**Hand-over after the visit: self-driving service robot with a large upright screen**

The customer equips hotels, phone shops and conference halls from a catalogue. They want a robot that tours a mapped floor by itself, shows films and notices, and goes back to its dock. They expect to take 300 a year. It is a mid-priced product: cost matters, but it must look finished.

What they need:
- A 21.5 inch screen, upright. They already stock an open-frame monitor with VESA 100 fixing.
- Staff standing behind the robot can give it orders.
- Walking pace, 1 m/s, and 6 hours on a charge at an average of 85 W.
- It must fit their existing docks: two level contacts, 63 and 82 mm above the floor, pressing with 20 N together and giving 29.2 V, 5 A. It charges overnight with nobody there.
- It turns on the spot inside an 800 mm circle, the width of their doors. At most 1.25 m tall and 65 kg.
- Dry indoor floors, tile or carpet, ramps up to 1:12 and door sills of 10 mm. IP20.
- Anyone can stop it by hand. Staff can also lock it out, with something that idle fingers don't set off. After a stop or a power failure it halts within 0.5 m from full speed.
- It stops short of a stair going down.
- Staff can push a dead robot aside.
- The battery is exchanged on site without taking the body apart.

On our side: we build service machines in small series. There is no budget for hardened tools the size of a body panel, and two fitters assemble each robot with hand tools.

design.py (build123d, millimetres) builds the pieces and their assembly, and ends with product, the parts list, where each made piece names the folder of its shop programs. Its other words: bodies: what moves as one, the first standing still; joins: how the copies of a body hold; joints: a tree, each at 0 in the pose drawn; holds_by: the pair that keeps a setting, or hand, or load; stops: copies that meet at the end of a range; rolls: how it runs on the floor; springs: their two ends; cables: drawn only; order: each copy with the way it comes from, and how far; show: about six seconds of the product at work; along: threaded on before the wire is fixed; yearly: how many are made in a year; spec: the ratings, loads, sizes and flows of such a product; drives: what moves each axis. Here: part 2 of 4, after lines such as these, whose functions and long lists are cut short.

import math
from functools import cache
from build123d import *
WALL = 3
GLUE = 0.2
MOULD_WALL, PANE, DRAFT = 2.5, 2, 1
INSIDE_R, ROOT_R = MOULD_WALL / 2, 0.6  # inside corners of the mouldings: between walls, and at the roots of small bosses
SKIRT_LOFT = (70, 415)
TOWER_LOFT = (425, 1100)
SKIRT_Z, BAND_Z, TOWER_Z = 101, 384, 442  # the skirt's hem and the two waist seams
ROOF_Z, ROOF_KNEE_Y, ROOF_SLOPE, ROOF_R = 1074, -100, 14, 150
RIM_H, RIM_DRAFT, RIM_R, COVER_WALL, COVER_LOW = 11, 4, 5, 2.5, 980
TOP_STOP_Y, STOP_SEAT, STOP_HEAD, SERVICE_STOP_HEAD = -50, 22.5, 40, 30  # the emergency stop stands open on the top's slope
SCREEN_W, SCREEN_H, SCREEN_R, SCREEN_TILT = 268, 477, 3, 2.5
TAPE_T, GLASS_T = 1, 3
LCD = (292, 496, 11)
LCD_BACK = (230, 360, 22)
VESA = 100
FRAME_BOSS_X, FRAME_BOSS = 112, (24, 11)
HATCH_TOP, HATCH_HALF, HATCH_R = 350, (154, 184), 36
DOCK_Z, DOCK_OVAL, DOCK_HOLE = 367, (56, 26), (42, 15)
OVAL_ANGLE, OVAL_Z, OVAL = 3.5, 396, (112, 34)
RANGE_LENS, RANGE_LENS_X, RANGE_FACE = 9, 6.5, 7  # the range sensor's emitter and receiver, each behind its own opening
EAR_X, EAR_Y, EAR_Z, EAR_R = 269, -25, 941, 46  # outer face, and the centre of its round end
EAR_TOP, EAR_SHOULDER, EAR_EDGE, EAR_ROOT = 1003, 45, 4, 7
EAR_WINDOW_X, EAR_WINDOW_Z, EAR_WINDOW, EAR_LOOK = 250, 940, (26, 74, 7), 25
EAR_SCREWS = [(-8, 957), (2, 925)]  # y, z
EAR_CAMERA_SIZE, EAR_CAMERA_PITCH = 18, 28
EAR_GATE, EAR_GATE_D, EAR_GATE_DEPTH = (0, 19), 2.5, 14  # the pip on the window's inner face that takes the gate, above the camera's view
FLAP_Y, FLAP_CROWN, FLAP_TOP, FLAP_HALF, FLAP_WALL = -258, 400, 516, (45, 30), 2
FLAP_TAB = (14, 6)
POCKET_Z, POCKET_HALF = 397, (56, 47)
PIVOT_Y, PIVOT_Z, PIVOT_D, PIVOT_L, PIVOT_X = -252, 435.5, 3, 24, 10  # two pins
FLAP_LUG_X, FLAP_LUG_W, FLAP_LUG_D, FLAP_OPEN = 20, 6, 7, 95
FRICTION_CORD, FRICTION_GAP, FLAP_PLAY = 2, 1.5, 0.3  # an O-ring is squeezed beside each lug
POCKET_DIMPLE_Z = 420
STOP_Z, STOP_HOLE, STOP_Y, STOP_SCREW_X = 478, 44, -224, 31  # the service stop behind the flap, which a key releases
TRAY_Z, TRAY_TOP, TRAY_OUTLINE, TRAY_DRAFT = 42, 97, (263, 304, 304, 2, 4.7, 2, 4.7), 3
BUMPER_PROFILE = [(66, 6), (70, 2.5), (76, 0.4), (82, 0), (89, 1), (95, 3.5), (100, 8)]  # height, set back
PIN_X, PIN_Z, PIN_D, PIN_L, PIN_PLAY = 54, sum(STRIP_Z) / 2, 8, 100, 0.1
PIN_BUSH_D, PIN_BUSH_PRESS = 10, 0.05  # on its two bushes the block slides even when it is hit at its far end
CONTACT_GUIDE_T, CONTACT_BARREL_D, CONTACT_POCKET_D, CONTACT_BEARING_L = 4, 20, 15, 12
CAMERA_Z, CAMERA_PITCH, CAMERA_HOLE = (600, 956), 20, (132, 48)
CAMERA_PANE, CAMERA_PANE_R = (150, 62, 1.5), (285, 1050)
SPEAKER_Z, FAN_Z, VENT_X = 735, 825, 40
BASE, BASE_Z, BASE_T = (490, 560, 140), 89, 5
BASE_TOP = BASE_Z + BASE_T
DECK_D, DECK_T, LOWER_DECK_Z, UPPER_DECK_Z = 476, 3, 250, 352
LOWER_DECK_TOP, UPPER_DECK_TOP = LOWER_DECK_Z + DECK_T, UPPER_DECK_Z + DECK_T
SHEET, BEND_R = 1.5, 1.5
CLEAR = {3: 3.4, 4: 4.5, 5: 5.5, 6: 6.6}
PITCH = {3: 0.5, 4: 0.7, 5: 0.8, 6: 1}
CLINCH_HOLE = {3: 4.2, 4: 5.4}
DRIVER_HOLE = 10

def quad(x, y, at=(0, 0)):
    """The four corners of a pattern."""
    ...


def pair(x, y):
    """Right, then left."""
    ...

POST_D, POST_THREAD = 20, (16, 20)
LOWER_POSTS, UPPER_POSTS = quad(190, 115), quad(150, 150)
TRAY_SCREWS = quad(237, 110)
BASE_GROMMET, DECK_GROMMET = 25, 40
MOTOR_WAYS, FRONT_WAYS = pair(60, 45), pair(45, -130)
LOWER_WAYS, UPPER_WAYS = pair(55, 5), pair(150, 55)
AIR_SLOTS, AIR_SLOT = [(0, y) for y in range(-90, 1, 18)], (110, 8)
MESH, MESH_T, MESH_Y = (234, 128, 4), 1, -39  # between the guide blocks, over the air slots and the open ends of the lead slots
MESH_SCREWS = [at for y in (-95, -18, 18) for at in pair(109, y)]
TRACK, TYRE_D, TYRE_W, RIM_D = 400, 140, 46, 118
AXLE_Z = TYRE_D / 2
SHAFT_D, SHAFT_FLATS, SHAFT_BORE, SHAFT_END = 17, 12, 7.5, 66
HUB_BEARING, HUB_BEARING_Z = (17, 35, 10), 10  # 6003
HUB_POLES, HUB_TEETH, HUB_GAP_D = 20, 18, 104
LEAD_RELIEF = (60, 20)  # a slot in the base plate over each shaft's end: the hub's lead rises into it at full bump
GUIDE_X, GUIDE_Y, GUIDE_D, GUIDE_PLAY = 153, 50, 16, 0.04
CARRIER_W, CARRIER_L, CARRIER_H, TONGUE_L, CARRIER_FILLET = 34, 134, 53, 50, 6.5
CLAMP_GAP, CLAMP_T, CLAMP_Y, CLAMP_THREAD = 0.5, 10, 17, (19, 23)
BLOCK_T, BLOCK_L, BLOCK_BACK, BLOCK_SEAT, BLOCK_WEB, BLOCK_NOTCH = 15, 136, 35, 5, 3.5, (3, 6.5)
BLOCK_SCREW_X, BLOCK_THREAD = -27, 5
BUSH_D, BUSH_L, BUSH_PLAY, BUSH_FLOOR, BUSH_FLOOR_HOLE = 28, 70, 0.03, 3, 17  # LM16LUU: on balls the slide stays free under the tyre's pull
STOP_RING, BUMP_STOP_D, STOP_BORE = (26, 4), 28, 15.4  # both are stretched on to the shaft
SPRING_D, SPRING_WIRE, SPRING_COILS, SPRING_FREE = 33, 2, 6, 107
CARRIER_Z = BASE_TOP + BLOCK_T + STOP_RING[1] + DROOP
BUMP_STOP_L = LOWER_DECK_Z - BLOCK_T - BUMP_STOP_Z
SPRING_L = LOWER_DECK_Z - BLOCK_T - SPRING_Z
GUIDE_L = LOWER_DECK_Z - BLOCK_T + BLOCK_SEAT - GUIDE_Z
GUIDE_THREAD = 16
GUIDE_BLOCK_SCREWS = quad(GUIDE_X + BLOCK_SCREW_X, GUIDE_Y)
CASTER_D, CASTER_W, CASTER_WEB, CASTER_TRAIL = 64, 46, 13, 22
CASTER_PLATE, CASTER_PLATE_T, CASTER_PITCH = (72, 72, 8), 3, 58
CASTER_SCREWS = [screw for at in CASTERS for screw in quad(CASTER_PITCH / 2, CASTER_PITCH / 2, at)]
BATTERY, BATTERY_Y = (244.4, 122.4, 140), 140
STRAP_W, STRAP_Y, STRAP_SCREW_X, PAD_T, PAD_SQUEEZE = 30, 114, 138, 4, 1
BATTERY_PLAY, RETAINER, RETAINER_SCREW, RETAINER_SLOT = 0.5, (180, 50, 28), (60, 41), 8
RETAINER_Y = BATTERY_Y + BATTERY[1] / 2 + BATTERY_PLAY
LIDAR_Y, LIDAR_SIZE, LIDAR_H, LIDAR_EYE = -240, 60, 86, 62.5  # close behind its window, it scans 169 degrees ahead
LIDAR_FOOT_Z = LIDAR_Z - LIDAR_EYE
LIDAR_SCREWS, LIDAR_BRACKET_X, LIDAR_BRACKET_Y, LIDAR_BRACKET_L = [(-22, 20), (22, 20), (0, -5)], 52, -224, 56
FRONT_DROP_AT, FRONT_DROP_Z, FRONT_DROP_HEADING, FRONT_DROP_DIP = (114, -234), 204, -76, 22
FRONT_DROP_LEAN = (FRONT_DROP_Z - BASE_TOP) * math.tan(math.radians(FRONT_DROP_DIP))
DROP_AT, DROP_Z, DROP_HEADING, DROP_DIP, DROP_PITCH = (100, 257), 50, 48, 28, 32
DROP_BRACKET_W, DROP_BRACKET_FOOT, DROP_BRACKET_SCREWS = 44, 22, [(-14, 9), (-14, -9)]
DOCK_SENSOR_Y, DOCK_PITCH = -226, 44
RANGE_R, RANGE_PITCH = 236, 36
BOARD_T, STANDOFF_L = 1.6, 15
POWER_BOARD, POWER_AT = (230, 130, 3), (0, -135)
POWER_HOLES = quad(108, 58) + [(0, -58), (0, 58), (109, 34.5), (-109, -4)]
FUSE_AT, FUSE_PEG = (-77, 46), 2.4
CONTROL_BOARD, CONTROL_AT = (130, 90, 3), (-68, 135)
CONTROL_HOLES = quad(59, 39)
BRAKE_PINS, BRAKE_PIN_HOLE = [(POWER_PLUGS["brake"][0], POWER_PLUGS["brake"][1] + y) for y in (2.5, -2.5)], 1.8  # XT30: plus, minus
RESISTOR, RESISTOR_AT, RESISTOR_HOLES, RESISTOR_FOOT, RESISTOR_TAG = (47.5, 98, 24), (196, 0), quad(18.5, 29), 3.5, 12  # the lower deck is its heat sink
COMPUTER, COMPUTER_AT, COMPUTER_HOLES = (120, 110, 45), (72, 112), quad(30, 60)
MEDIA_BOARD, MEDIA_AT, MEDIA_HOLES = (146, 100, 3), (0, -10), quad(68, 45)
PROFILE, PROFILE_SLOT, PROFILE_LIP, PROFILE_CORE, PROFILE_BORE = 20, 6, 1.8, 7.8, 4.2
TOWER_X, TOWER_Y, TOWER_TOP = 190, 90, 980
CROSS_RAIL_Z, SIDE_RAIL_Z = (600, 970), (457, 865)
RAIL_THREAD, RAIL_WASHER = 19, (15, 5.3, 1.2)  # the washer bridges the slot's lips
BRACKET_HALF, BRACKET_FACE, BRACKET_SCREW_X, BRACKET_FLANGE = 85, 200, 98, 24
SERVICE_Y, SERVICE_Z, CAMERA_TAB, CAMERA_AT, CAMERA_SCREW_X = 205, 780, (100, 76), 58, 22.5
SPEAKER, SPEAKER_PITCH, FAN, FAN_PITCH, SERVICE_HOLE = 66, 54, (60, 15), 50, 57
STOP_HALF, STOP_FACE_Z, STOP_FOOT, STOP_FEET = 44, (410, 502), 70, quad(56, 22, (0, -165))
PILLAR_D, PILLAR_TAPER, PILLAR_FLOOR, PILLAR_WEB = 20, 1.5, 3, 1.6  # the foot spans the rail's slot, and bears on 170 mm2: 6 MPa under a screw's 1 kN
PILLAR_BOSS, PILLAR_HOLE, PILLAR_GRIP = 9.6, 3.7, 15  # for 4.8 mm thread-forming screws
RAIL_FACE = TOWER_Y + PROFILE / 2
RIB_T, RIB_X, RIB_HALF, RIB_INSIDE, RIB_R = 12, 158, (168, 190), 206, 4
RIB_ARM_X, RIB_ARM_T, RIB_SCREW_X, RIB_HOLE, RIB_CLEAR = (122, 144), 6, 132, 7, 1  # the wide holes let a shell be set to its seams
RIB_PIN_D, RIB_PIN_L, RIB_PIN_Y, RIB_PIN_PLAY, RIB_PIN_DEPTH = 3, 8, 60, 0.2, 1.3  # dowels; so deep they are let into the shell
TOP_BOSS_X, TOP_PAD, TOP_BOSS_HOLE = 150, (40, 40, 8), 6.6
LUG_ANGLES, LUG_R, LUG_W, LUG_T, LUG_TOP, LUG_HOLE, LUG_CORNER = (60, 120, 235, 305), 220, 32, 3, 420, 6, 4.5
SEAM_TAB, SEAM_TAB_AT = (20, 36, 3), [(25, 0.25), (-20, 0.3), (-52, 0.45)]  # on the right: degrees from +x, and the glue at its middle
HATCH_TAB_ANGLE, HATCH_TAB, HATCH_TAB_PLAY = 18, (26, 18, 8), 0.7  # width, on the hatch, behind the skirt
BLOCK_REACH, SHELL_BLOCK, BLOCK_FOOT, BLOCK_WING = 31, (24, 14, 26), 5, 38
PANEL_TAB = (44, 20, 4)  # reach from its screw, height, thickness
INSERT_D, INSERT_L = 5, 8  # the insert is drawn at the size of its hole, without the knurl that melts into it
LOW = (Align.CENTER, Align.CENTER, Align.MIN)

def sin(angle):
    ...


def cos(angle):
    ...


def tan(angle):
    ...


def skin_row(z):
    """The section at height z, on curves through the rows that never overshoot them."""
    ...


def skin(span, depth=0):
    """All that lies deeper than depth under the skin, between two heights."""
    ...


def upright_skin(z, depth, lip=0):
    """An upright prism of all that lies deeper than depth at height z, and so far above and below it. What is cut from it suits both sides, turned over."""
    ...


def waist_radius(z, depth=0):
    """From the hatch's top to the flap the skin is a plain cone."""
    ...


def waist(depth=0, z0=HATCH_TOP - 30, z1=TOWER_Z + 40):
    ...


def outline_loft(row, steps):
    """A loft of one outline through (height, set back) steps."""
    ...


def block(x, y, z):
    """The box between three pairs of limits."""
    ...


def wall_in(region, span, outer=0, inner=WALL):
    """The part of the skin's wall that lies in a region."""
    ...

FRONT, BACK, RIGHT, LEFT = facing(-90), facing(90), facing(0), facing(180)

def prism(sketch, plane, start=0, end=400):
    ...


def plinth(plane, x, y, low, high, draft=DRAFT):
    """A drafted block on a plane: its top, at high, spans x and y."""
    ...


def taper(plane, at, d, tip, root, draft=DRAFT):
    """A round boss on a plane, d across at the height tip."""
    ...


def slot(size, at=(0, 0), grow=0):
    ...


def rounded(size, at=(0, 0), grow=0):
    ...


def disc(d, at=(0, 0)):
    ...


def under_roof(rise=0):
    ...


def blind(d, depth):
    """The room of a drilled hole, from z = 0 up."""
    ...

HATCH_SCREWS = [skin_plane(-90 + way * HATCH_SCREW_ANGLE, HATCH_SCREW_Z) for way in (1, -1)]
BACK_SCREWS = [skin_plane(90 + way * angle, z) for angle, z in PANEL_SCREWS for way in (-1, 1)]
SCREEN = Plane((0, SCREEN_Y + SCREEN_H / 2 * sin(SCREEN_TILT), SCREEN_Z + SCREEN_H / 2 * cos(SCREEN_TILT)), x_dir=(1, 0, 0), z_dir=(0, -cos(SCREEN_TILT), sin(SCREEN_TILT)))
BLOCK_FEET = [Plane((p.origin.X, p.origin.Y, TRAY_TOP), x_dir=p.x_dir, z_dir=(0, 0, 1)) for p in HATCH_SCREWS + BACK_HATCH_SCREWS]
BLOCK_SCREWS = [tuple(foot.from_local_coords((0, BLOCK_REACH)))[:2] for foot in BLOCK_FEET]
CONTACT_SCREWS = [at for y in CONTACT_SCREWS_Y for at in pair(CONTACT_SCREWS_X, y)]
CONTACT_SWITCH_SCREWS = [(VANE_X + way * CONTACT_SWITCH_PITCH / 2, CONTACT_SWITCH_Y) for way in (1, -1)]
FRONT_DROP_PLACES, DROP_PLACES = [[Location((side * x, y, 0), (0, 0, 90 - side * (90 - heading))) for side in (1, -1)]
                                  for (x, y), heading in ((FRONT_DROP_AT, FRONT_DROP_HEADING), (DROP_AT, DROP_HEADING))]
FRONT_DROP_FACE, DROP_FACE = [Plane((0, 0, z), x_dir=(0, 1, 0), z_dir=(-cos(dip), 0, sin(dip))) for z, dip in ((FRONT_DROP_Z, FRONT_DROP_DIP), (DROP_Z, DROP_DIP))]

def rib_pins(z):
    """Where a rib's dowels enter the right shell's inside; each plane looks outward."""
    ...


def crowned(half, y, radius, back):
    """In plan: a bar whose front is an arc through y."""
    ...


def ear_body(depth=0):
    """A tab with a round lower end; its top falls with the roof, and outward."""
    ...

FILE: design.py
def ear_root():
    """The blend from the ear into the tower's side."""
    foot = skin_row(EAR_Z)[0] + 1
    r = EAR_R + (EAR_X - foot - EAR_ROOT) * tan(DRAFT) - 0.05
    with BuildSketch() as section:
        with BuildLine():
            RadiusArc((r + EAR_ROOT, foot), (r, foot + EAR_ROOT), EAR_ROOT)
            Polyline((r, foot + EAR_ROOT), (r - 1, foot + EAR_ROOT), (r - 1, foot - 10), (r + EAR_ROOT, foot - 10), (r + EAR_ROOT, foot))
        make_face()
    top = Plane((EAR_X, EAR_Y - EAR_R, EAR_TOP - EAR_EDGE), z_dir=(tan(EAR_SHOULDER), tan(ROOF_SLOPE), 1))
    sides = [Plane((0, EAR_Y, EAR_Z), x_dir=(0, way, 0), z_dir=(0, 0, -way)) * section.sketch for way in (1, -1)]
    with BuildPart() as root:
        revolve(sides[0].faces()[0], Axis((0, EAR_Y, EAR_Z), (-1, 0, 0)), 180)
        for side in sides:
            extrude(side, amount=150, dir=(0, 0, 1))
        split(bisect_by=top, keep=Keep.BOTTOM)
    return root.part


EAR_VIEW = Plane((EAR_WINDOW_X, EAR_Y - EAR_R, EAR_WINDOW_Z), x_dir=(1, 0, 0), z_dir=(0, -cos(EAR_LOOK), -sin(EAR_LOOK)))
EAR_CAMERA = Plane(EAR_VIEW.from_local_coords((0, -10, -10)), x_dir=EAR_VIEW.x_dir, z_dir=EAR_VIEW.z_dir)
EAR_CAMERA_SCREWS = [EAR_CAMERA.from_local_coords((EAR_CAMERA_SIZE / 2, way * EAR_CAMERA_PITCH / 2, -16)) for way in (1, -1)]


def ear_outline(grow=0):
    return rounded(EAR_WINDOW, (0, -15), grow)


def ear_opening():
    return prism(ear_outline(), EAR_VIEW, -48, 20)


@cache
def make_right_ear():
    with BuildPart() as ear:
        add([ear_body(), ear_root()])
        add(ear_body(MOULD_WALL), mode=Mode.SUBTRACT)
        add(ear_opening(), mode=Mode.SUBTRACT)
        for at in EAR_SCREWS:
            add(taper(RIGHT, at, 8, 215, EAR_X - 1, 0.6))
            add(taper(RIGHT, at, PILLAR_HOLE - 0.5, EAR_X - MOULD_WALL, 200, 0.6), mode=Mode.SUBTRACT)
        for at in EAR_CAMERA_SCREWS:
            add(taper(RIGHT, (at.Y, at.Z), 5, at.X, EAR_X - 1))
            add(taper(RIGHT, (at.Y, at.Z), 1.7, EAR_X - 1.5, at.X, 0.6), mode=Mode.SUBTRACT)
        add(skin(TOWER_LOFT, -0.1), mode=Mode.SUBTRACT)
    return ear.part


def make_left_ear():
    return mirror(make_right_ear(), Plane.YZ)


def ear_window_hollow():
    return ear_body(MOULD_WALL) - taper(EAR_VIEW, EAR_GATE, EAR_GATE_D, -EAR_GATE_DEPTH, 0)


def make_ear_window():
    with BuildPart() as window:
        add(ear_body())
        add(ear_window_hollow(), mode=Mode.SUBTRACT)
        extrude(EAR_VIEW.offset(-16) * ear_outline(-GLUE / 2), amount=30, taper=0.6, mode=Mode.INTERSECT)
    return window.part


def make_side_oval():
    """A dished sensor bezel across the lower waist seam, with a flange behind the skirt; a collar keeps the emitter's light from the receiver."""
    at = (0, OVAL_Z)
    with BuildPart() as flange:
        add(prism(slot(OVAL, at, 5), RIGHT, 150))
        add(waist(WALL + GLUE), mode=Mode.INTERSECT)
    with BuildPart() as dish:
        with BuildSketch(RIGHT.offset(waist_radius(OVAL_Z) - 12)):
            add(slot(OVAL, at, -10))
        with BuildSketch(RIGHT.offset(waist_radius(OVAL_Z) + 3)):
            add(slot(OVAL, at, -4))
        loft()
        add(waist(2.5), mode=Mode.SUBTRACT)
    with BuildPart() as oval:
        add(prism(slot(OVAL, at), RIGHT, 150))
        add(waist(-1.5), mode=Mode.INTERSECT)
        add(flange.part)
        add([waist(WALL + 2), dish.part], mode=Mode.SUBTRACT)
        for y in (-RANGE_PITCH / 2, RANGE_PITCH / 2):
            add(prism(disc(6, (y, OVAL_Z)), RIGHT, RANGE_R, waist_radius(OVAL_Z, WALL + 1.5)))
            add(prism(disc(1.8, (y, OVAL_Z)), RIGHT, RANGE_R, RANGE_R + 9.5), mode=Mode.SUBTRACT)
        add(prism(slot((2 * RANGE_LENS_X + RANGE_LENS + 4, RANGE_LENS + 4), at), RIGHT, RANGE_R + RANGE_FACE + 0.1, waist_radius(OVAL_Z, WALL + 1.5)))
        add([prism(disc(RANGE_LENS, lens), RIGHT) for lens in pair(RANGE_LENS_X, OVAL_Z)], mode=Mode.SUBTRACT)
    return oval.part


def make_dock_window():
    """A tinted oval that lies on the skirt, with a spigot in its hole."""
    with BuildPart() as cap:
        add(wall_in(prism(slot(DOCK_OVAL, (0, DOCK_Z)), FRONT, 100), SKIRT_LOFT, -1.5, -GLUE))
        add(wall_in(prism(slot(DOCK_HOLE, (0, DOCK_Z), -GLUE), FRONT, 100), SKIRT_LOFT, -0.6, WALL))
    return cap.part


def camera_window(radius):
    """Sheet, bent to lie behind an opening of the back panel; z = 0 is its crown."""
    length, high, thick = CAMERA_PANE
    sweep = math.degrees(length / radius)
    with BuildPart() as window:
        with BuildSketch(Plane.XZ):
            with BuildLine():
                outer, inner = [CenterArc((0, -radius), r, 90 - sweep / 2, sweep) for r in (radius, radius - thick)]
                Line(outer @ 0, inner @ 0)
                Line(outer @ 1, inner @ 1)
            make_face()
        extrude(amount=high / 2, both=True)
    return window.part


def make_lower_camera_window():
    return camera_window(CAMERA_PANE_R[0])


def make_upper_camera_window():
    return camera_window(CAMERA_PANE_R[1])


def tapered(z0, z1, halves, radius, corners, inset=0):
    """The flap's and the pocket's body: a trapezium behind a crowned face."""
    with BuildSketch() as shape:
        Polygon((inset - halves[0], z0), (halves[0] - inset, z0), (halves[1] - inset, z1 - inset), (inset - halves[1], z1 - inset), align=None)
        fillet(shape.vertices().group_by(Axis.Y)[corners], radius - inset)
    with BuildPart() as body:
        add(prism(shape.sketch, FRONT, 200))
        add(prism(crowned(80, FLAP_Y + inset, FLAP_CROWN, -200), Plane.XY, z0 - 10, z1 + 10), mode=Mode.INTERSECT)
    return body.part


def make_stop_flap():
    with BuildPart() as flap:
        add(tapered(TOWER_Z, FLAP_TOP, FLAP_HALF, 12, -1))
        fillet([e for e in flap.faces().sort_by(Axis.Y)[0].edges() if e.center().Z > TOWER_Z + 1], 3)
        add(tapered(TOWER_Z + FLAP_WALL, FLAP_TOP, FLAP_HALF, 12, -1, FLAP_WALL), mode=Mode.SUBTRACT)
        add(skin(TOWER_LOFT, -0.6), mode=Mode.SUBTRACT)
        add(prism(rounded((FLAP_TAB[0], 2 * FLAP_TAB[1], 4), (0, FLAP_TOP)), FRONT, -FLAP_Y - 6, -FLAP_Y - 2))
        for x in (-FLAP_LUG_X, FLAP_LUG_X):
            with BuildSketch(Plane.YZ.offset(x)):
                with Locations((PIVOT_Y, (PIVOT_Z + TOWER_Z) / 2 - 1)):
                    SlotCenterToCenter(TOWER_Z - PIVOT_Z - 2, FLAP_LUG_D, rotation=90)
            extrude(amount=FLAP_LUG_W / 2, both=True)
        add(prism(disc(PIVOT_D + FLAP_PLAY, (PIVOT_Y, PIVOT_Z)), RIGHT, -100, 100), mode=Mode.SUBTRACT)
    return flap.part


def make_flap_pocket():
    nose = PIVOT_Y - FLAP_Y
    with BuildPart() as pocket:
        add(tapered(POCKET_Z, TOWER_Z - 0.5, POCKET_HALF, 8, 0))
        fillet([e for e in pocket.faces().sort_by(Axis.Y)[0].edges() if e.center().Z < TOWER_Z - 1], 3)
        with BuildSketch(Plane.YZ):
            with Locations((PIVOT_Y, PIVOT_Z)):
                Rectangle(20, 20, align=(Align.MAX, Align.MIN))
                Circle(nose - 0.1, mode=Mode.SUBTRACT)
        extrude(amount=100, both=True, mode=Mode.SUBTRACT)
        add(waist(-GLUE), mode=Mode.SUBTRACT)
        for side in (1, -1):
            cheeks = (side * (FLAP_LUG_X - FLAP_LUG_W / 2 - FLAP_PLAY), side * (FLAP_LUG_X + FLAP_LUG_W / 2 + FRICTION_GAP))
            add(block(sorted(cheeks), (-300, -200), (PIVOT_Z - 4.5, TOWER_Z)), mode=Mode.SUBTRACT)
        for side in (RIGHT, LEFT):
            add(prism(disc(PIVOT_D + GLUE / 2, (PIVOT_Y * side.x_dir.Y, PIVOT_Z)), side, PIVOT_X, 100), mode=Mode.SUBTRACT)
            add(prism(rounded((4.5, 11, 2), ((PIVOT_Y + 3.5) * side.x_dir.Y, POCKET_DIMPLE_Z)), side, POCKET_HALF[1], 100), mode=Mode.SUBTRACT)
    return pocket.part


# ---------------------------------------------------------------- bonded bosses and blocks
# The ribs are placed by their dowels. Lugs, bosses and tabs are bonded in a jig that takes their shell by its trimmed edges; the holes for their screws leave 1 mm each way.
def lug_body(depth=0):
    """A rounded wedge against the waist's inside; the face that is bonded keeps its full size. x is outward."""
    with BuildPart() as body:
        for z, back, half in ((UPPER_DECK_TOP, LUG_R + 8, LUG_W / 2), (LUG_TOP - depth, LUG_R + 16, LUG_W / 2 - 2)):
            with BuildSketch(Plane.XY.offset(z)):
                with Locations((back + depth, 0)):
                    Rectangle(40, 2 * (half - depth), align=(Align.MIN, Align.CENTER))
        loft(ruled=True)
        add(waist(WALL + GLUE + depth), mode=Mode.INTERSECT)
        free = lambda edges: [e for e in edges if depth or e not in body.faces().sort_by(Axis.X)[-1].edges()]
        fillet(free(e for e in body.edges() if abs((e % 0.5).Z) > 0.9), LUG_CORNER - depth)
        fillet(free(body.faces().sort_by(Axis.Z)[-1].edges()), INSIDE_R + MOULD_WALL - depth)
    return body.part


def make_waist_lug():
    """Bonded across the lower waist seam, to skirt and band; its foot stands on the upper deck."""
    with BuildPart() as lug:
        add(lug_body())
        add(plinth(Plane.XY, (LUG_R - 9, LUG_R + 12), (2 - LUG_W / 2, LUG_W / 2 - 2), UPPER_DECK_TOP, UPPER_DECK_TOP + LUG_T))
        fillet([e for e in lug.edges(Select.NEW) if e.center().Z > UPPER_DECK_TOP + 1], INSIDE_R)
        add([lug_body(MOULD_WALL), prism(disc(LUG_HOLE, (LUG_R, 0)), Plane.XY, 0, TOWER_Z)], mode=Mode.SUBTRACT)
    return lug.part


def pillar_core(plane, at, length):
    """The pillar's hollow; its foot lies in the plane. The screw's boss stands on the floor, and two webs tie it to the wall, across the rail's slot."""
    with BuildPart() as core:
        add(taper(plane, at, PILLAR_D - 2 * MOULD_WALL, PILLAR_FLOOR, length, PILLAR_TAPER))
        add(taper(plane, at, PILLAR_BOSS, PILLAR_GRIP, 0), mode=Mode.SUBTRACT)
        fillet(core.faces().sort_by(Axis(plane.origin, plane.z_dir))[0].edges(), PILLAR_WEB / 2)
        add(plinth(plane, (at[0] - PILLAR_WEB / 2, at[0] + PILLAR_WEB / 2), (at[1] - PILLAR_D / 2, at[1] + PILLAR_D / 2), 0, PILLAR_GRIP - 2), mode=Mode.SUBTRACT)
    return core.part


def pad_boss(plane, places, length, pad, inside):
    """Hollow pillars on a pad that is bonded to a shell's inside."""
    with BuildPart() as boss:
        extrude(plane.offset(length) * pad, amount=-length, taper=DRAFT)
        add(inside.moved(Location(plane.z_dir * -WALL)), mode=Mode.SUBTRACT)
        add([taper(plane, at, PILLAR_D, 0, length, PILLAR_TAPER) for at in places])
        fillet([e for e in boss.edges(Select.NEW) if plane.to_local_coords(e.center()).Z < length - 1], INSIDE_R)
        add(inside, mode=Mode.INTERSECT)
        for at in places:
            add([taper(plane, at, PILLAR_HOLE, PILLAR_GRIP, 0, 0.6), pillar_core(plane, at, length)], mode=Mode.SUBTRACT)
    return boss.part


def shell_rib(z, half):
    """Bonded across a side shell, from edge to edge. Its arms lie on the cross rails, where the front and the back opening show their screws."""
    (tip, pad), clear, outer = RIB_ARM_X, RAIL_FACE + RIB_CLEAR, RAIL_FACE + RIB_ARM_T
    side = [(RIB_INSIDE, clear), (pad + 6, clear), (pad, RAIL_FACE), (tip + 2, RAIL_FACE), (tip, RAIL_FACE + 2), (tip, outer), (RIB_X, outer), (RIB_X, half), (300, half)]
    with BuildPart() as rib:
        with BuildSketch(Plane.XY.offset(z)) as plan:
            Polygon(*[(x, -y) for x, y in side], *side[::-1], align=None)
            fillet([v for v in plan.vertices() if v.X > RIB_X - 1 and abs(v.Y) < outer + 1], RIB_R)
        extrude(amount=RIB_T / 2, both=True)
        add(upright_skin(z, WALL + GLUE / 2, RIB_T / 2), mode=Mode.INTERSECT)
        add(prism(disc(RIB_HOLE, (RIB_SCREW_X, z)), FRONT, -outer, outer), mode=Mode.SUBTRACT)
        with Locations([pin.location * Rot(180, 0, 0) for pin in rib_pins(z)]):
            add(blind(RIB_PIN_D + RIB_PIN_PLAY, RIB_PIN_L - 1), mode=Mode.SUBTRACT)
    return rib.part


def make_lower_rib():
    return shell_rib(CROSS_RAIL_Z[0], RIB_HALF[0])


def make_upper_rib():
    return shell_rib(CROSS_RAIL_Z[1], RIB_HALF[1])


def make_seam_tab():
    """Bonded inside the waist band; the tower's panels lie flush on its upper half."""
    with BuildPart() as tab:
        extrude(rounded((*SEAM_TAB[:2], 4)), amount=SEAM_TAB[2])
    return tab.part


def top_boss(y):
    """It stands on a cross rail, under the top cover."""
    return Plane.XY.offset(TOWER_TOP), [(0, y)], ROOF_Z + RIM_H - TOWER_TOP, rounded(TOP_PAD, (0, y)), under_roof(RIM_H - COVER_WALL - GLUE / 2)


def make_front_top_boss():
    return pad_boss(*top_boss(-TOWER_Y))


def make_back_top_boss():
    return pad_boss(*top_boss(TOWER_Y))


def panel_tab(plane, left, right, inside, behind):
    """Bonded behind a side shell's edge; it carries an insert for the back panel's screw."""
    with BuildPart() as tab:
        add(prism(rounded((left + right, PANEL_TAB[1], 4), ((right - left) / 2, 0)), plane, -40, 5))
        add(behind, mode=Mode.SUBTRACT)
        add(prism(disc(12), plane, -WALL - INSERT_L - 4, 5))
        add(inside, mode=Mode.INTERSECT)
        add(prism(disc(INSERT_D), plane, -30, 5), mode=Mode.SUBTRACT)
    return tab.part


def make_lower_panel_tab():
    return panel_tab(BACK_SCREWS[0], PANEL_TAB[0], PANEL_TAB[0], waist(WALL + 0.1), waist(WALL + PANEL_TAB[2]))


@cache
def make_right_panel_tab():
    behind = skin(TOWER_LOFT, WALL + 0.1).moved(Location(BACK_SCREWS[2].z_dir * -PANEL_TAB[2]))
    return panel_tab(BACK_SCREWS[2], PANEL_TAB[0], 12, skin(TOWER_LOFT, WALL + 0.1), behind)


def make_left_panel_tab():
    return mirror(make_right_panel_tab(), Plane.YZ)


def make_hatch_tab():
    """Bonded inside a hatch's top edge; its tongue lies between the skirt and the upper deck's rim. x is outward."""
    width, on_hatch, tongue = HATCH_TAB
    with BuildPart() as tab:
        add(block((200, 260), (-width / 2, width / 2), (HATCH_TOP - on_hatch, HATCH_TOP - 3)))
        add(waist(WALL + GLUE), mode=Mode.INTERSECT)
        with BuildSketch(Plane.XZ):
            face = waist_radius(HATCH_TOP, WALL + 1.2)
            Polygon((200, HATCH_TOP - 3), (face, HATCH_TOP - 3), (face, HATCH_TOP + 3), (face - 2.2, HATCH_TOP + tongue), (200, HATCH_TOP + tongue), align=None)
        extrude(amount=width / 2, both=True)
        back, top = DECK_D / 2 + HATCH_TAB_PLAY, HATCH_TOP + tongue
        add(turned((0, 0), (back, 0), (back, UPPER_DECK_TOP - 1), (back + 2.5, top), (0, top)), mode=Mode.SUBTRACT)
    return tab.part


@cache
def make_right_shell_block():
    """Stands on the base, behind a hatch's screw; its wing backs the skirt's edge beside it."""
    width, thick, high = SHELL_BLOCK
    foot = BLOCK_FEET[0]
    over_bumper = block((0, 400), (-400, 0), (0, BUMPER_PROFILE[-1][0] + 0.5)) - outline_loft(TRAY_OUTLINE, [(z, 3) for z in (TRAY_Z, SKIRT_Z + high)])
    with BuildPart() as stand:
        add(foot * block((-width / 2, BLOCK_WING), (-10, WALL + thick + 3), (0, high)))
        add(foot * block((-width / 2, width / 2), (0, BLOCK_REACH + 8), (0, BLOCK_FOOT)))
        add(skin(SKIRT_LOFT, WALL + 0.1), mode=Mode.INTERSECT)
        add(over_bumper, mode=Mode.SUBTRACT)
        add(prism(disc(INSERT_D), HATCH_SCREWS[0], -WALL - INSERT_L - 5, 5), mode=Mode.SUBTRACT)
        add(prism(disc(CLEAR[4], (0, BLOCK_REACH)), foot, 0, high), mode=Mode.SUBTRACT)
    return stand.part


def make_left_shell_block():
    return mirror(make_right_shell_block(), Plane.YZ)


STACK = 2 * TAPE_T + GLASS_T + LCD[2]
FRAME_BOSSES = quad(FRAME_BOSS_X, (LCD[1] + FRAME_BOSS[1]) / 2 + 2)


def make_frame_boss():
    """Bonded behind the frame's face, above or below the display."""
    with BuildPart() as boss:
        add(prism(rounded((*FRAME_BOSS, 2)), Plane.XY, -STACK, -0.05))
        add(prism(disc(2.3), Plane.XY, -STACK, -STACK + 11), mode=Mode.SUBTRACT)
    return boss.part


def make_stop_well():
    """The cup that holds the service stop behind the front panel."""
    at, floor = (0, STOP_Z), -STOP_Y
    with BuildPart() as well:
        add(prism(disc(STOP_HOLE + 6, at), FRONT, floor, 260))
        with BuildPart(mode=Mode.PRIVATE) as flange:
            add(prism(rounded((120, 56, 12), at), FRONT, floor, 260))
            add(skin(TOWER_LOFT, WALL + GLUE).moved(Location((0, WALL, 0))), mode=Mode.SUBTRACT)
        add(flange.part)
        add(prism(slot((2 * STOP_SCREW_X + 9, 9), at), FRONT, floor, floor + 11))
        add(skin(TOWER_LOFT, WALL + GLUE), mode=Mode.INTERSECT)
        add([prism(disc(STOP_HOLE, at), FRONT, floor + 3, 300), prism(disc(STOP_SEAT, at), FRONT)], mode=Mode.SUBTRACT)
        add([prism(disc(2.3, (x, STOP_Z)), FRONT, floor, floor + 11) for x in (-STOP_SCREW_X, STOP_SCREW_X)], mode=Mode.SUBTRACT)
    return well.part


# ---------------------------------------------------------------- plates and decks
@cache
def tapped(d, thread, drilled):
    """The room of a blind tapped hole, down from z = 0."""
    core = (d - PITCH[d]) / 2
    with BuildPart() as hole:
        with BuildSketch(Plane.XZ):
            Polygon((0, 0), (d / 2, 0), (d / 2, -thread), (core, -thread), (core, -drilled), (0, -drilled - core / tan(59)), align=None)
        revolve(axis=Axis.Z)
    return hole.part


def moved(points, by):
    return [(x + by[0], y + by[1]) for x, y in points]


def pierced(outline, holes):
    """An outline less round holes, given as (diameter, places)."""
    with BuildSketch() as shape:
        add(outline)
        for d, places in holes:
            with Locations(places):
                Circle(d / 2, mode=Mode.SUBTRACT)
    return shape.sketch


STRAP_SCREWS, LIDAR_FEET = pair(STRAP_SCREW_X, STRAP_Y), pair(LIDAR_BRACKET_X, LIDAR_BRACKET_Y)
RETAINER_SCREWS = moved(pair(*RETAINER_SCREW), (0, RETAINER_Y))
FRONT_DROP_FEET = moved(DROP_BRACKET_SCREWS, (-FRONT_DROP_LEAN, 0))
FRONT_DROP_SCREWS, DROP_SCREWS = [[tuple((place * Pos(*at)).position)[:2] for place in places for at in feet]
                                  for places, feet in ((FRONT_DROP_PLACES, FRONT_DROP_FEET), (DROP_PLACES, DROP_BRACKET_SCREWS))]
BASE_THREADS = {3: FRONT_DROP_SCREWS + DROP_SCREWS + CONTACT_SWITCH_SCREWS, 4: TRAY_SCREWS + BLOCK_SCREWS + STRAP_SCREWS + RETAINER_SCREWS + LIDAR_FEET + CONTACT_SCREWS + MESH_SCREWS, 5: CASTER_SCREWS}


def make_base_plate():
    with BuildSketch() as outline:
        RectangleRounded(*BASE)
        with Locations(pair(TRACK / 2, 0)):
            RectangleRounded(TYRE_W + 10, TYRE_D + 10, 6, mode=Mode.SUBTRACT)
        with Locations(pair(GUIDE_X + 4, 0)):
            RectangleRounded(CARRIER_W + 16, TONGUE_L + 10, 4, mode=Mode.SUBTRACT)
        with Locations(pair(TRACK / 2 - SHAFT_END, 0)):
            SlotOverall(*LEAD_RELIEF, mode=Mode.SUBTRACT)
        with Locations(AIR_SLOTS):
            SlotOverall(*AIR_SLOT, mode=Mode.SUBTRACT)
    holes = [(CLEAR[6], LOWER_POSTS), (CLEAR[5], GUIDE_BLOCK_SCREWS), (BASE_GROMMET, MOTOR_WAYS + FRONT_WAYS)]
    with BuildPart() as plate:
        extrude(pierced(outline.sketch, holes + list(BASE_THREADS.items())), amount=BASE_T)
    return plate.part


def make_base_mesh():
    """Woven mesh, drawn as a plain sheet."""
    with BuildPart() as mesh:
        extrude(pierced(rounded(MESH, (0, MESH_Y)), [(CLEAR[4], MESH_SCREWS)]), amount=MESH_T)
    return mesh.part


LOWER_STANDOFFS = moved(POWER_HOLES, POWER_AT) + moved(CONTROL_HOLES, CONTROL_AT)
UPPER_STANDOFFS = moved(MEDIA_HOLES, MEDIA_AT)
COMPUTER_SCREWS, DOCK_SCREWS = moved(COMPUTER_HOLES, COMPUTER_AT), pair(DOCK_PITCH / 2, DOCK_SENSOR_Y)
LUG_SCREWS = [(LUG_R * cos(angle), LUG_R * sin(angle)) for angle in LUG_ANGLES]
TOWER_POSTS = quad(TOWER_X, TOWER_Y)
RESISTOR_SCREWS = moved(RESISTOR_HOLES, RESISTOR_AT)


def make_lower_deck():
    holes = [(CLEAR[6], LOWER_POSTS + UPPER_POSTS), (CLEAR[5], GUIDE_BLOCK_SCREWS), (CLINCH_HOLE[3], LOWER_STANDOFFS + COMPUTER_SCREWS), (CLINCH_HOLE[4], RESISTOR_SCREWS),
             (DECK_GROMMET, LOWER_WAYS)]
    with BuildPart() as deck:
        extrude(pierced(disc(DECK_D), holes), amount=DECK_T)
    return deck.part


def make_upper_deck():
    holes = [(CLEAR[6], UPPER_POSTS), (CLEAR[5], TOWER_POSTS), (CLINCH_HOLE[3], UPPER_STANDOFFS + DOCK_SCREWS), (CLINCH_HOLE[4], LUG_SCREWS + STOP_FEET), (DECK_GROMMET, UPPER_WAYS),
             (DRIVER_HOLE, LOWER_STANDOFFS + COMPUTER_SCREWS)]  # a straight driver reaches the boards and the computer through it
    with BuildPart() as deck:
        extrude(pierced(disc(DECK_D), holes), amount=DECK_T)
    return deck.part


def deck_post(length):
    with BuildPart() as post:
        Cylinder(POST_D / 2, length, align=LOW)
        chamfer(post.edges().filter_by(GeomType.CIRCLE), 0.5)
        with Locations(Location((0, 0, length)), Location((0, 0, 0), (180, 0, 0))):
            add(tapped(6, *POST_THREAD), mode=Mode.SUBTRACT)
    return post.part


def make_lower_post():
    return deck_post(LOWER_DECK_Z - BASE_TOP)

def make_upper_post():
    return deck_post(UPPER_DECK_Z - LOWER_DECK_TOP)


def circuit_board(size, holes, *pegs):
    with BuildPart() as board:
        extrude(pierced(rounded(size), [(3.2, holes), *pegs]), amount=BOARD_T)
    return board.part


def make_power_board():
    return circuit_board(POWER_BOARD, POWER_HOLES, (FUSE_PEG, [FUSE_AT]), (BRAKE_PIN_HOLE, BRAKE_PINS))


def make_control_board():
    return circuit_board(CONTROL_BOARD, CONTROL_HOLES)


# ---------------------------------------------------------------- bent sheet
def folded(points, width):
    """Sheet along a line in the XZ plane, its thickness to the left of the line, width along y."""
    line = [Vector(p) for p in points]
    ways = [(b - a).normalized() for a, b in zip(line, line[1:])]
    lefts = [Vector(-w.Y, w.X) for w in ways]
    other = [p + (a + b) * (SHEET / (1 + a.dot(b))) for p, a, b in zip(line, lefts[:1] + lefts, lefts + lefts[-1:])]
    with BuildSketch() as section:
        with BuildLine():
            Polyline(line + other[::-1], close=True)
        make_face()
        for k in range(1, len(line) - 1):
            inner, outer = (other[k], line[k]) if ways[k - 1].cross(ways[k]).Z > 0 else (line[k], other[k])
            fillet(section.vertices().sort_by_distance(inner)[0], BEND_R)
            fillet(section.vertices().sort_by_distance(outer)[0], BEND_R + SHEET)
    return prism(section.sketch, Plane.XZ, -width / 2, width / 2)


def hat(face, face_length, half, foot, foot_length, flange):
    """A face between two webs that spread to two flanges. face: its outside; foot: what the flanges lie on."""
    leg = BEND_R + SHEET + 2
    with BuildPart() as bracket:
        add(face * folded([(half, -leg), (half, 0), (-half, 0), (-half, -leg)], face_length))
        for side in (1, -1):
            corner = [(half - SHEET, leg), (half - SHEET, 0), (half + flange, 0)]
            add(foot * folded(corner, foot_length).rotate(Axis.Z, 90 - 90 * side))
            x = side * (half - SHEET)
            near = [face.from_local_coords((x, y, -leg)) for y in (-face_length / 2, face_length / 2)]
            far = sorted((foot.from_local_coords((x, y, leg)) for y in (-foot_length / 2, foot_length / 2)), key=lambda p: (p - near[1]).length - (p - near[0]).length)
            extrude(Face(Wire.make_polygon(near + far)), amount=SHEET, dir=face.x_dir * side)
    return bracket.part


def bores(plane, d, places, depth=2 * SHEET):
    return [prism(disc(d, at), plane, -depth, depth) for at in places]


def make_battery_tray():
    """A lip in front; the battery slides in from behind, under the strap."""
    lip, strap = -BATTERY[1] / 2 - BATTERY_PLAY - SHEET, STRAP_Y - BATTERY_Y
    with BuildPart() as tray:
        add(folded([(lip, 18), (lip, 0), (BATTERY[1] / 2 - 4, 0)], BATTERY[0] - 14).rotate(Axis.Z, 90))
        extrude(rounded((2 * STRAP_SCREW_X + 22, STRAP_W, 4), (0, strap)), amount=SHEET)
        add(bores(Plane.XY, CLEAR[4], pair(STRAP_SCREW_X, strap)), mode=Mode.SUBTRACT)
    return tray.part


def make_battery_retainer():
    """Pushed up to the battery's back in its slots."""
    length, foot, high = RETAINER
    with BuildPart() as retainer:
        add(folded([(0, high), (0, 0), (foot, 0)], length).rotate(Axis.Z, 90))
        with BuildSketch():
            with Locations(pair(*RETAINER_SCREW)):
                SlotOverall(RETAINER_SLOT, CLEAR[4], rotation=90)
        extrude(amount=SHEET, mode=Mode.SUBTRACT)
    return retainer.part


def make_battery_strap():
    half, top, end = BATTERY[0] / 2 + 2, BATTERY[2] + PAD_T - PAD_SQUEEZE, STRAP_SCREW_X + 11
    with BuildPart() as strap:
        add(folded([(-end, 0), (-half, 0), (-half, top), (half, top), (half, 0), (end, 0)], STRAP_W))
        add(bores(Plane.XY, CLEAR[4], pair(STRAP_SCREW_X, 0)), mode=Mode.SUBTRACT)
    return strap.part


def make_battery_pad():
    with BuildPart() as pad:
        extrude(rounded((BATTERY[0] - 24, STRAP_W, 3)), amount=PAD_T)
    return pad.part


def make_lidar_bracket():
    half, top, end = LIDAR_SIZE / 2 + 8, LIDAR_FOOT_Z - BASE_TOP - SHEET, LIDAR_BRACKET_X + 9
    with BuildPart() as bracket:
        add(folded([(-end, 0), (-half, 0), (-half, top), (half, top), (half, 0), (end, 0)], LIDAR_BRACKET_L))
        add(bores(Plane.XY, CLEAR[4], pair(LIDAR_BRACKET_X, 0)), mode=Mode.SUBTRACT)
        add(bores(Plane.XY.offset(top), CLEAR[3], moved(LIDAR_SCREWS, (0, LIDAR_Y - LIDAR_BRACKET_Y))), mode=Mode.SUBTRACT)
    return bracket.part


def make_drop_bracket():
    """Hangs under the back of the base plate; its sensor looks along x, and down."""
    leg = [(-8 * sin(DROP_DIP), DROP_Z - 8 * cos(DROP_DIP)), ((BASE_Z - DROP_Z) * tan(DROP_DIP), BASE_Z)]
    with BuildPart() as bracket:
        add(folded([*leg, (-DROP_BRACKET_FOOT, BASE_Z)], DROP_BRACKET_W))
        add(bores(Plane.XY.offset(BASE_Z), CLEAR[3], DROP_BRACKET_SCREWS) + bores(DROP_FACE, CLINCH_HOLE[3], pair(DROP_PITCH / 2, 0)), mode=Mode.SUBTRACT)
    return bracket.part


def make_front_drop_bracket():
    """Stands on the base plate, and leans toward the lidar's window; its sensor looks along x, and down."""
    top = (8 * sin(FRONT_DROP_DIP), FRONT_DROP_Z + 8 * cos(FRONT_DROP_DIP))
    with BuildPart() as bracket:
        add(folded([(-FRONT_DROP_LEAN - DROP_BRACKET_FOOT, BASE_TOP), (-FRONT_DROP_LEAN, BASE_TOP), top], DROP_BRACKET_W))
        add(bores(Plane.XY.offset(BASE_TOP), CLEAR[3], FRONT_DROP_FEET) + bores(FRONT_DROP_FACE, CLINCH_HOLE[3], pair(DROP_PITCH / 2, 0)), mode=Mode.SUBTRACT)
    return bracket.part


STOP_FACE = FRONT.offset(-STOP_Y)


def make_stop_bracket():
    low, high = STOP_FACE_Z
    face = Plane(STOP_FACE.from_local_coords((0, (low + high) / 2)), x_dir=FRONT.x_dir, z_dir=FRONT.z_dir)
    foot = Plane((0, (STOP_FEET[0][1] + STOP_FEET[1][1]) / 2, UPPER_DECK_TOP))
    with BuildPart() as bracket:
        add(hat(face, high - low, STOP_HALF, foot, STOP_FOOT, 21))
        add(bores(STOP_FACE, STOP_SEAT, [(0, STOP_Z)]) + bores(STOP_FACE, CLEAR[3], pair(STOP_SCREW_X, STOP_Z)), mode=Mode.SUBTRACT)
        add(bores(Plane.XY.offset(UPPER_DECK_TOP), CLEAR[4], STOP_FEET), mode=Mode.SUBTRACT)
    return bracket.part


RAIL_SCREWS = [(x, z) for x in (BRACKET_SCREW_X, -BRACKET_SCREW_X) for z in CROSS_RAIL_Z]
FRONT_RAILS, BACK_RAILS = FRONT.offset(RAIL_FACE), BACK.offset(RAIL_FACE)
DISPLAY_BACK = SCREEN.offset(-WALL - STACK - LCD_BACK[2])
SERVICE_FACE = BACK.offset(SERVICE_Y)
CAMERA_TABS = [Plane(SERVICE_FACE.from_local_coords((0, SERVICE_Z + way * (BRACKET_FACE / 2 + 4 + CAMERA_AT * cos(CAMERA_PITCH)), -CAMERA_AT * sin(CAMERA_PITCH))),
                     x_dir=BACK.x_dir, z_dir=(0, cos(CAMERA_PITCH), way * sin(CAMERA_PITCH))) for way in (-1, 1)]
SPEAKER_SCREWS = [screw for at in pair(VENT_X, SPEAKER_Z) for screw in quad(SPEAKER_PITCH / 2, SPEAKER_PITCH / 2, at)]
FAN_SCREWS = [screw for at in pair(VENT_X, FAN_Z) for screw in quad(FAN_PITCH / 2, FAN_PITCH / 2, at)]


def rail_hat(face, rails):
    foot = Plane(rails.from_local_coords((0, sum(CROSS_RAIL_Z) / 2)), x_dir=rails.x_dir, z_dir=rails.z_dir)
    with BuildPart() as bracket:
        add(hat(face, BRACKET_FACE, BRACKET_HALF, foot, CROSS_RAIL_Z[1] - CROSS_RAIL_Z[0] + PROFILE, BRACKET_FLANGE))
        add(bores(rails, CLEAR[5], RAIL_SCREWS), mode=Mode.SUBTRACT)
    return bracket.part


def make_display_bracket():
    with BuildPart() as bracket:
        add(rail_hat(DISPLAY_BACK, FRONT_RAILS))
        add(bores(DISPLAY_BACK, CLEAR[4], quad(VESA / 2, VESA / 2)), mode=Mode.SUBTRACT)  # VESA 100
        add(prism(rounded((70, 150, 10)), DISPLAY_BACK, -3, 3), mode=Mode.SUBTRACT)
    return bracket.part


def make_service_bracket():
    """Carries the speakers and fans, and a depth camera on each of its slanted ends."""
    face = Plane(SERVICE_FACE.from_local_coords((0, SERVICE_Z)), x_dir=BACK.x_dir, z_dir=BACK.z_dir)
    root = BRACKET_FACE / 2 + 4
    end = (root + CAMERA_TAB[1] * cos(CAMERA_PITCH), -CAMERA_TAB[1] * sin(CAMERA_PITCH))
    with BuildPart() as bracket:
        add(rail_hat(face, BACK_RAILS))
        add(face * folded([end, (root, 0), (-root, 0), (-end[0], end[1])], CAMERA_TAB[0]).rotate(Axis.Z, 90))
        add(bores(SERVICE_FACE, SERVICE_HOLE, pair(VENT_X, SPEAKER_Z) + pair(VENT_X, FAN_Z)) + bores(SERVICE_FACE, CLINCH_HOLE[3], SPEAKER_SCREWS + FAN_SCREWS), mode=Mode.SUBTRACT)
        for tab in CAMERA_TABS:
            add(bores(tab, CLEAR[3], pair(CAMERA_SCREW_X, 0)), mode=Mode.SUBTRACT)
    return bracket.part


def make_display_clip():
    """Lies on a frame boss and over the display's rim."""
    with BuildPart() as clip:
        extrude(pierced(rounded((FRAME_BOSS[0], 24, 3), (0, -6.5)), [(CLEAR[3], [(0, 0)])]), amount=SHEET)
    return clip.part


def make_screen_tape():
    with BuildPart() as tape:
        with BuildSketch():
            RectangleRounded(LCD[0], LCD[1], 3)
            RectangleRounded(SCREEN_W + 4, SCREEN_H + 4, 3, mode=Mode.SUBTRACT)
        extrude(amount=TAPE_T)
    return tape.part


# ---------------------------------------------------------------- wheel slides
def carrier_outline():
    """Seen along the axle, which is the origin."""
    low, bar = CLAMP_GAP - SHAFT_FLATS / 2, CARRIER_Z - AXLE_Z
    side = [(TONGUE_L / 2, low), (TONGUE_L / 2, bar), (CARRIER_L / 2, bar), (CARRIER_L / 2, bar + CARRIER_H)]
    with BuildSketch() as shape:
        Polygon(*side, *[(-y, z) for y, z in side[::-1]], align=None)
        fillet([v for v in shape.vertices() if abs(abs(v.X) - TONGUE_L / 2) < 0.1 and v.Y > 0], CARRIER_FILLET)
    return shape.sketch


def make_wheel_carrier():
    top, low = CARRIER_Z + CARRIER_H - AXLE_Z, CLAMP_GAP - SHAFT_FLATS / 2
    with BuildPart() as carrier:
        add(prism(carrier_outline(), RIGHT, -CARRIER_W / 2, CARRIER_W / 2))
        add(block((-CARRIER_W, CARRIER_W), (-SHAFT_D / 2 - 0.1, SHAFT_D / 2 + 0.1), (low, SHAFT_FLATS / 2)), mode=Mode.SUBTRACT)
        with Locations((0, -GUIDE_Y, top), (0, GUIDE_Y, top)):
            CounterSinkHole(BUSH_D / 2, BUSH_D / 2 + 0.5, CARRIER_H - BUSH_FLOOR, 90)
            Hole(BUSH_FLOOR_HOLE / 2, CARRIER_H)
        with Locations([Location((0, y, low), (180, 0, 0)) for y in (-CLAMP_Y, CLAMP_Y)]):
            add(tapped(6, *CLAMP_THREAD), mode=Mode.SUBTRACT)
    return carrier.part


def make_shaft_clamp():
    with BuildPart() as clamp:
        extrude(pierced(rounded((CARRIER_W, TONGUE_L + 4, 4)), [(CLEAR[6], [(0, -CLAMP_Y), (0, CLAMP_Y)])]), amount=CLAMP_T)
    return clamp.part


def guide_block_outline():
    with BuildSketch() as shape:
        with Locations(((CARRIER_W / 2 - BLOCK_BACK) / 2, 0)):
            RectangleRounded(CARRIER_W / 2 + BLOCK_BACK, BLOCK_L, 3)
        with Locations((CARRIER_W / 2, 0)):
            RectangleRounded(2 * (CARRIER_W + BLOCK_NOTCH[0]), TONGUE_L + 2 * BLOCK_NOTCH[0], BLOCK_NOTCH[1], mode=Mode.SUBTRACT)
    return shape.sketch


def make_guide_block():
    """z = 0 lies on the base plate or under the deck."""
    with BuildPart() as guide_block:
        extrude(guide_block_outline(), amount=BLOCK_T)
        with Locations((0, -GUIDE_Y, BLOCK_T), (0, GUIDE_Y, BLOCK_T)):
            Hole(GUIDE_D / 2, BLOCK_SEAT)
        chamfer([wire.edge() for wire in guide_block.faces().sort_by(Axis.Z)[-1].inner_wires()], 0.5)
        with Locations([Location((0, y, 0), (180, 0, 0)) for y in (-GUIDE_Y, GUIDE_Y)]):
            CounterBoreHole(CLEAR[6] / 2, 5.5, BLOCK_T - BLOCK_SEAT - BLOCK_WEB)
        with Locations((BLOCK_SCREW_X, -GUIDE_Y), (BLOCK_SCREW_X, GUIDE_Y)):
            Hole(BLOCK_THREAD / 2)
    return guide_block.part


def ring(outer, inner, z0, z1):
    with BuildPart() as tube:
        with BuildSketch(Plane.XY.offset(z0)):
            Circle(outer / 2)
            if inner:
                Circle(inner / 2, mode=Mode.SUBTRACT)
        extrude(amount=z1 - z0)
    return tube.part


def make_stop_ring():
    return ring(STOP_RING[0], STOP_BORE, 0, STOP_RING[1])


def make_bump_stop():
    """It also centres the spring's upper end, as the bush does the lower."""
    return ring(BUMP_STOP_D, STOP_BORE, 0, BUMP_STOP_L)


def make_spring():
    return ring(SPRING_D, SPRING_D - 2 * SPRING_WIRE, 0, SPRING_L)


# ---------------------------------------------------------------- tower frame
@cache
def profile_section():
    """20 x 20 with a T-slot in each side."""
    edge, core, lip = PROFILE / 2, PROFILE_CORE / 2, PROFILE / 2 - PROFILE_LIP
    side = [(edge + 1, PROFILE_SLOT / 2), (lip, PROFILE_SLOT / 2), (lip, 5.5), (core + 2.7, 5.5), (core, 2.8)]
    with BuildSketch() as section:
        RectangleRounded(PROFILE, PROFILE, 1.5)
        Circle(PROFILE_BORE / 2, mode=Mode.SUBTRACT)
        with PolarLocations(0, 4):
            Polygon(*side, *[(x, -y) for x, y in side[::-1]], align=None, mode=Mode.SUBTRACT)
    return section.sketch


POST_HOLES = [("X", z - UPPER_DECK_TOP, CLEAR[5]) for z in CROSS_RAIL_Z] + [("Y", z - UPPER_DECK_TOP, CLEAR[5]) for z in SIDE_RAIL_Z]
POST_L, CROSS_RAIL_L, SIDE_RAIL_L = TOWER_TOP - UPPER_DECK_TOP, 2 * TOWER_X - PROFILE, 2 * TOWER_Y - PROFILE
CROSS_RAIL_HOLES = [("X", CROSS_RAIL_L / 2 + x, TOP_BOSS_HOLE) for x in (-TOP_BOSS_X, 0, TOP_BOSS_X)]


def profile_bar(length, holes, tapped_ends):
    with BuildPart() as bar:
        extrude(profile_section(), amount=length)
        add([ring(5, 0, z, z + RAIL_THREAD) for z in (0, length - RAIL_THREAD)[:tapped_ends]], mode=Mode.SUBTRACT)
        add([prism(disc(d, (0, z)), RIGHT if way == "X" else BACK, -PROFILE, PROFILE) for way, z, d in holes], mode=Mode.SUBTRACT)
    return bar.part


def make_tower_post():
    return profile_bar(POST_L, POST_HOLES, 1)


def make_cross_rail():
    return profile_bar(CROSS_RAIL_L, CROSS_RAIL_HOLES, 2)


def make_side_rail():
    return profile_bar(SIDE_RAIL_L, [], 2)


# ---------------------------------------------------------------- bought units
def turned(*points):
    """A solid of revolution about z from (radius, z) points."""
    with BuildPart() as body:
        with BuildSketch(Plane.XZ):
            Polygon(*points, align=None)
        revolve(axis=Axis.Z)
    return body.part


# Hub servo: z is its axis and points inboard, z = 0 is the middle of the tyre
HUB_SIDE, HUB_CUP_D = TYRE_W / 2, RIM_D - 8
HUB_SEAT = HUB_BEARING_Z + HUB_BEARING[2]


def make_hub_stator():
    """Shaft, spider, toothed stack, and the drive's board."""
    flats = TRACK / 2 - GUIDE_X - CARRIER_W / 2
    with BuildPart() as stator:
        add(turned((0, 1 - HUB_SEAT), (SHAFT_D / 2, 1 - HUB_SEAT), (SHAFT_D / 2, -HUB_BEARING_Z), (10.5, -HUB_BEARING_Z), (10.5, -4), (30, -4), (30, -11), (36, -11),
                   (36, 11), (30, 11), (30, 2), (28, 2), (28, 6), (13, 6), (13, 2), (10.5, 2), (10.5, HUB_BEARING_Z), (SHAFT_D / 2, HUB_BEARING_Z),
                   (SHAFT_D / 2, SHAFT_END - 0.5), (SHAFT_D / 2 - 0.5, SHAFT_END), (SHAFT_BORE / 2, SHAFT_END), (SHAFT_BORE / 2, 4), (0, 4)))
        with BuildSketch():
            with PolarLocations(43, HUB_TEETH):
                Rectangle(16, 5)
            with PolarLocations(HUB_GAP_D / 2 - 2, HUB_TEETH):
                Rectangle(2, 14)
        extrude(amount=11, both=True)
        for side in (1, -1):
            add(block((-20, 20), sorted((side * SHAFT_FLATS / 2, side * 20)), (flats, SHAFT_END)), mode=Mode.SUBTRACT)
    return stator.part


def make_hub_winding():
    with BuildPart() as winding:
        with PolarLocations(42.5, HUB_TEETH):
            Box(12.5, 11.5, 30)
            Box(13, 5, 22, mode=Mode.SUBTRACT)
        add(ring(82, 76, 14, 17))
    return winding.part


def make_hub_rotor():
    """The cup with its magnets."""
    seat = HUB_BEARING[1] / 2
    with BuildPart() as rotor:
        add(turned((0, -HUB_SIDE), (RIM_D / 2, -HUB_SIDE), (RIM_D / 2, HUB_SEAT), (HUB_CUP_D / 2, HUB_SEAT), (HUB_CUP_D / 2, -HUB_SEAT), (seat + 4, -HUB_SEAT),
                   (seat + 4, -HUB_BEARING_Z), (seat, -HUB_BEARING_Z), (seat, -HUB_SEAT), (seat - 3, -HUB_SEAT), (seat - 3, -HUB_SEAT - 1), (0, -HUB_SEAT - 1)))
        with PolarLocations(HUB_GAP_D / 2 + 2, HUB_POLES):
            Box(4, 14, 24)
    return rotor.part


def make_hub_cover():
    seat = HUB_BEARING[1] / 2
    with BuildPart() as cover:
        add(turned((SHAFT_D / 2 + 0.3, HUB_SEAT + 1), (seat - 3, HUB_SEAT + 1), (seat - 3, HUB_SEAT), (seat, HUB_SEAT), (seat, HUB_BEARING_Z), (seat + 4, HUB_BEARING_Z),
                   (seat + 4, HUB_SEAT), (RIM_D / 2, HUB_SEAT), (RIM_D / 2, HUB_SIDE), (SHAFT_D / 2 + 0.3, HUB_SIDE)))
        with Locations((0, 0, HUB_SIDE)):
            with PolarLocations(RIM_D / 2 - 3.5, 6):
                Cylinder(2.75, 1.5, align=LOW)
    return cover.part


def make_hub_tyre():
    with BuildPart() as tyre:
        add(ring(TYRE_D, RIM_D, -HUB_SIDE, HUB_SIDE))
        fillet([e for e in tyre.edges().filter_by(GeomType.CIRCLE) if e.radius > RIM_D / 2 + 1], 7)
    return tyre.part


def make_hub_inner_ring():
    return ring(22.8, HUB_BEARING[0], 0, HUB_BEARING[2])


def make_hub_outer_ring():
    return ring(HUB_BEARING[1], 22.9, 0, HUB_BEARING[2])


def make_guide_shaft():
    r = (GUIDE_D - GUIDE_PLAY) / 2
    with BuildPart() as shaft:
        add(turned((0, 0), (r - 0.5, 0), (r, 0.5), (r, GUIDE_L - 0.5), (r - 0.5, GUIDE_L), (0, GUIDE_L)))
        with Locations(Location((0, 0, GUIDE_L)), Location((0, 0, 0), (180, 0, 0))):
            add(tapped(6, GUIDE_THREAD, GUIDE_THREAD + 4), mode=Mode.SUBTRACT)
    return shaft.part


def make_guide_bush():
    r = (BUSH_D - BUSH_PLAY) / 2
    return turned((GUIDE_D / 2, 0), (r - 0.5, 0), (r, 0.5), (r, BUSH_L - 0.5), (r - 0.5, BUSH_L), (GUIDE_D / 2, BUSH_L))


def make_pin_bush():
    """Its bore is drawn as it is once pressed in."""
    with BuildPart() as bush:
        add(ring(PIN_BUSH_D + PIN_BUSH_PRESS, PIN_D + PIN_PLAY, 0, CONTACT_BEARING_L))
        chamfer(bush.edges().filter_by(GeomType.CIRCLE).group_by(SortBy.RADIUS)[-1], 0.3)
    return bush.part


# Caster: z = 0 is the floor, and the wheel trails toward +y
def make_caster_plate():
    with BuildPart() as plate:
        add(prism(pierced(rounded(CASTER_PLATE), [(CLEAR[5], quad(CASTER_PITCH / 2, CASTER_PITCH / 2))]), Plane.XY, BASE_Z - CASTER_PLATE_T, BASE_Z))
        add(turned((0, BASE_Z - 20), (9, BASE_Z - 20), (9, BASE_Z - 17), (6, BASE_Z - 17), (6, BASE_Z - 11), (22, BASE_Z - 11), (22, BASE_Z - CASTER_PLATE_T), (0, BASE_Z - CASTER_PLATE_T)))
    return plate.part


def make_caster_fork():
    top, axle = BASE_Z - 11.05, (CASTER_TRAIL, CASTER_D / 2)
    with BuildPart() as fork:
        with BuildSketch(RIGHT):
            with Locations(axle):
                Circle(CASTER_D / 2 - 5)
            Polygon((-18, top - 4), (-5, axle[1]), (axle[0] + 26, axle[1]), (18, top - 4), align=None)
        extrude(amount=CASTER_WEB / 2, both=True)
        add(ring(44, 0, top - 12, top))
        add([ring(12.1, 0, top - 10, top), ring(18.1, 0, BASE_Z - 20.05, BASE_Z - 16.95), prism(disc(8.1, axle), RIGHT, -20, 20)], mode=Mode.SUBTRACT)
    return fork.part


def make_caster_wheel():
    """Twin treads on one axle, along z."""
    with BuildPart() as wheel:
        add([ring(CASTER_D, 0, *sorted((side * (CASTER_WEB / 2 + 0.3), side * CASTER_W / 2))) for side in (1, -1)])
        fillet(wheel.edges().filter_by(GeomType.CIRCLE), 4)
        add([ring(CASTER_D - 18, 20, side * CASTER_W / 2 - 3, side * CASTER_W / 2 + 3) for side in (1, -1)], mode=Mode.SUBTRACT)
        add(ring(8, 0, -CASTER_W / 2, CASTER_W / 2))
    return wheel.part


def socket(plane, at, size, depth=4):
    """A socket's shroud that stands on a face."""
    with BuildPart() as shroud:
        add(prism(rounded((*size, 1), at), plane, 0, depth))
    return shroud.part


BATTERY_PORTS = {"power": (55, 105), "data": (25, 105)}  # they face the back hatch


def make_battery():
    with BuildPart() as battery:
        extrude(rounded((*BATTERY[:2], 8)), amount=BATTERY[2])
        add([socket(BACK.offset(BATTERY[1] / 2), at, size) for at, size in zip(BATTERY_PORTS.values(), ((22, 14), (12, 8)))])
    return battery.part
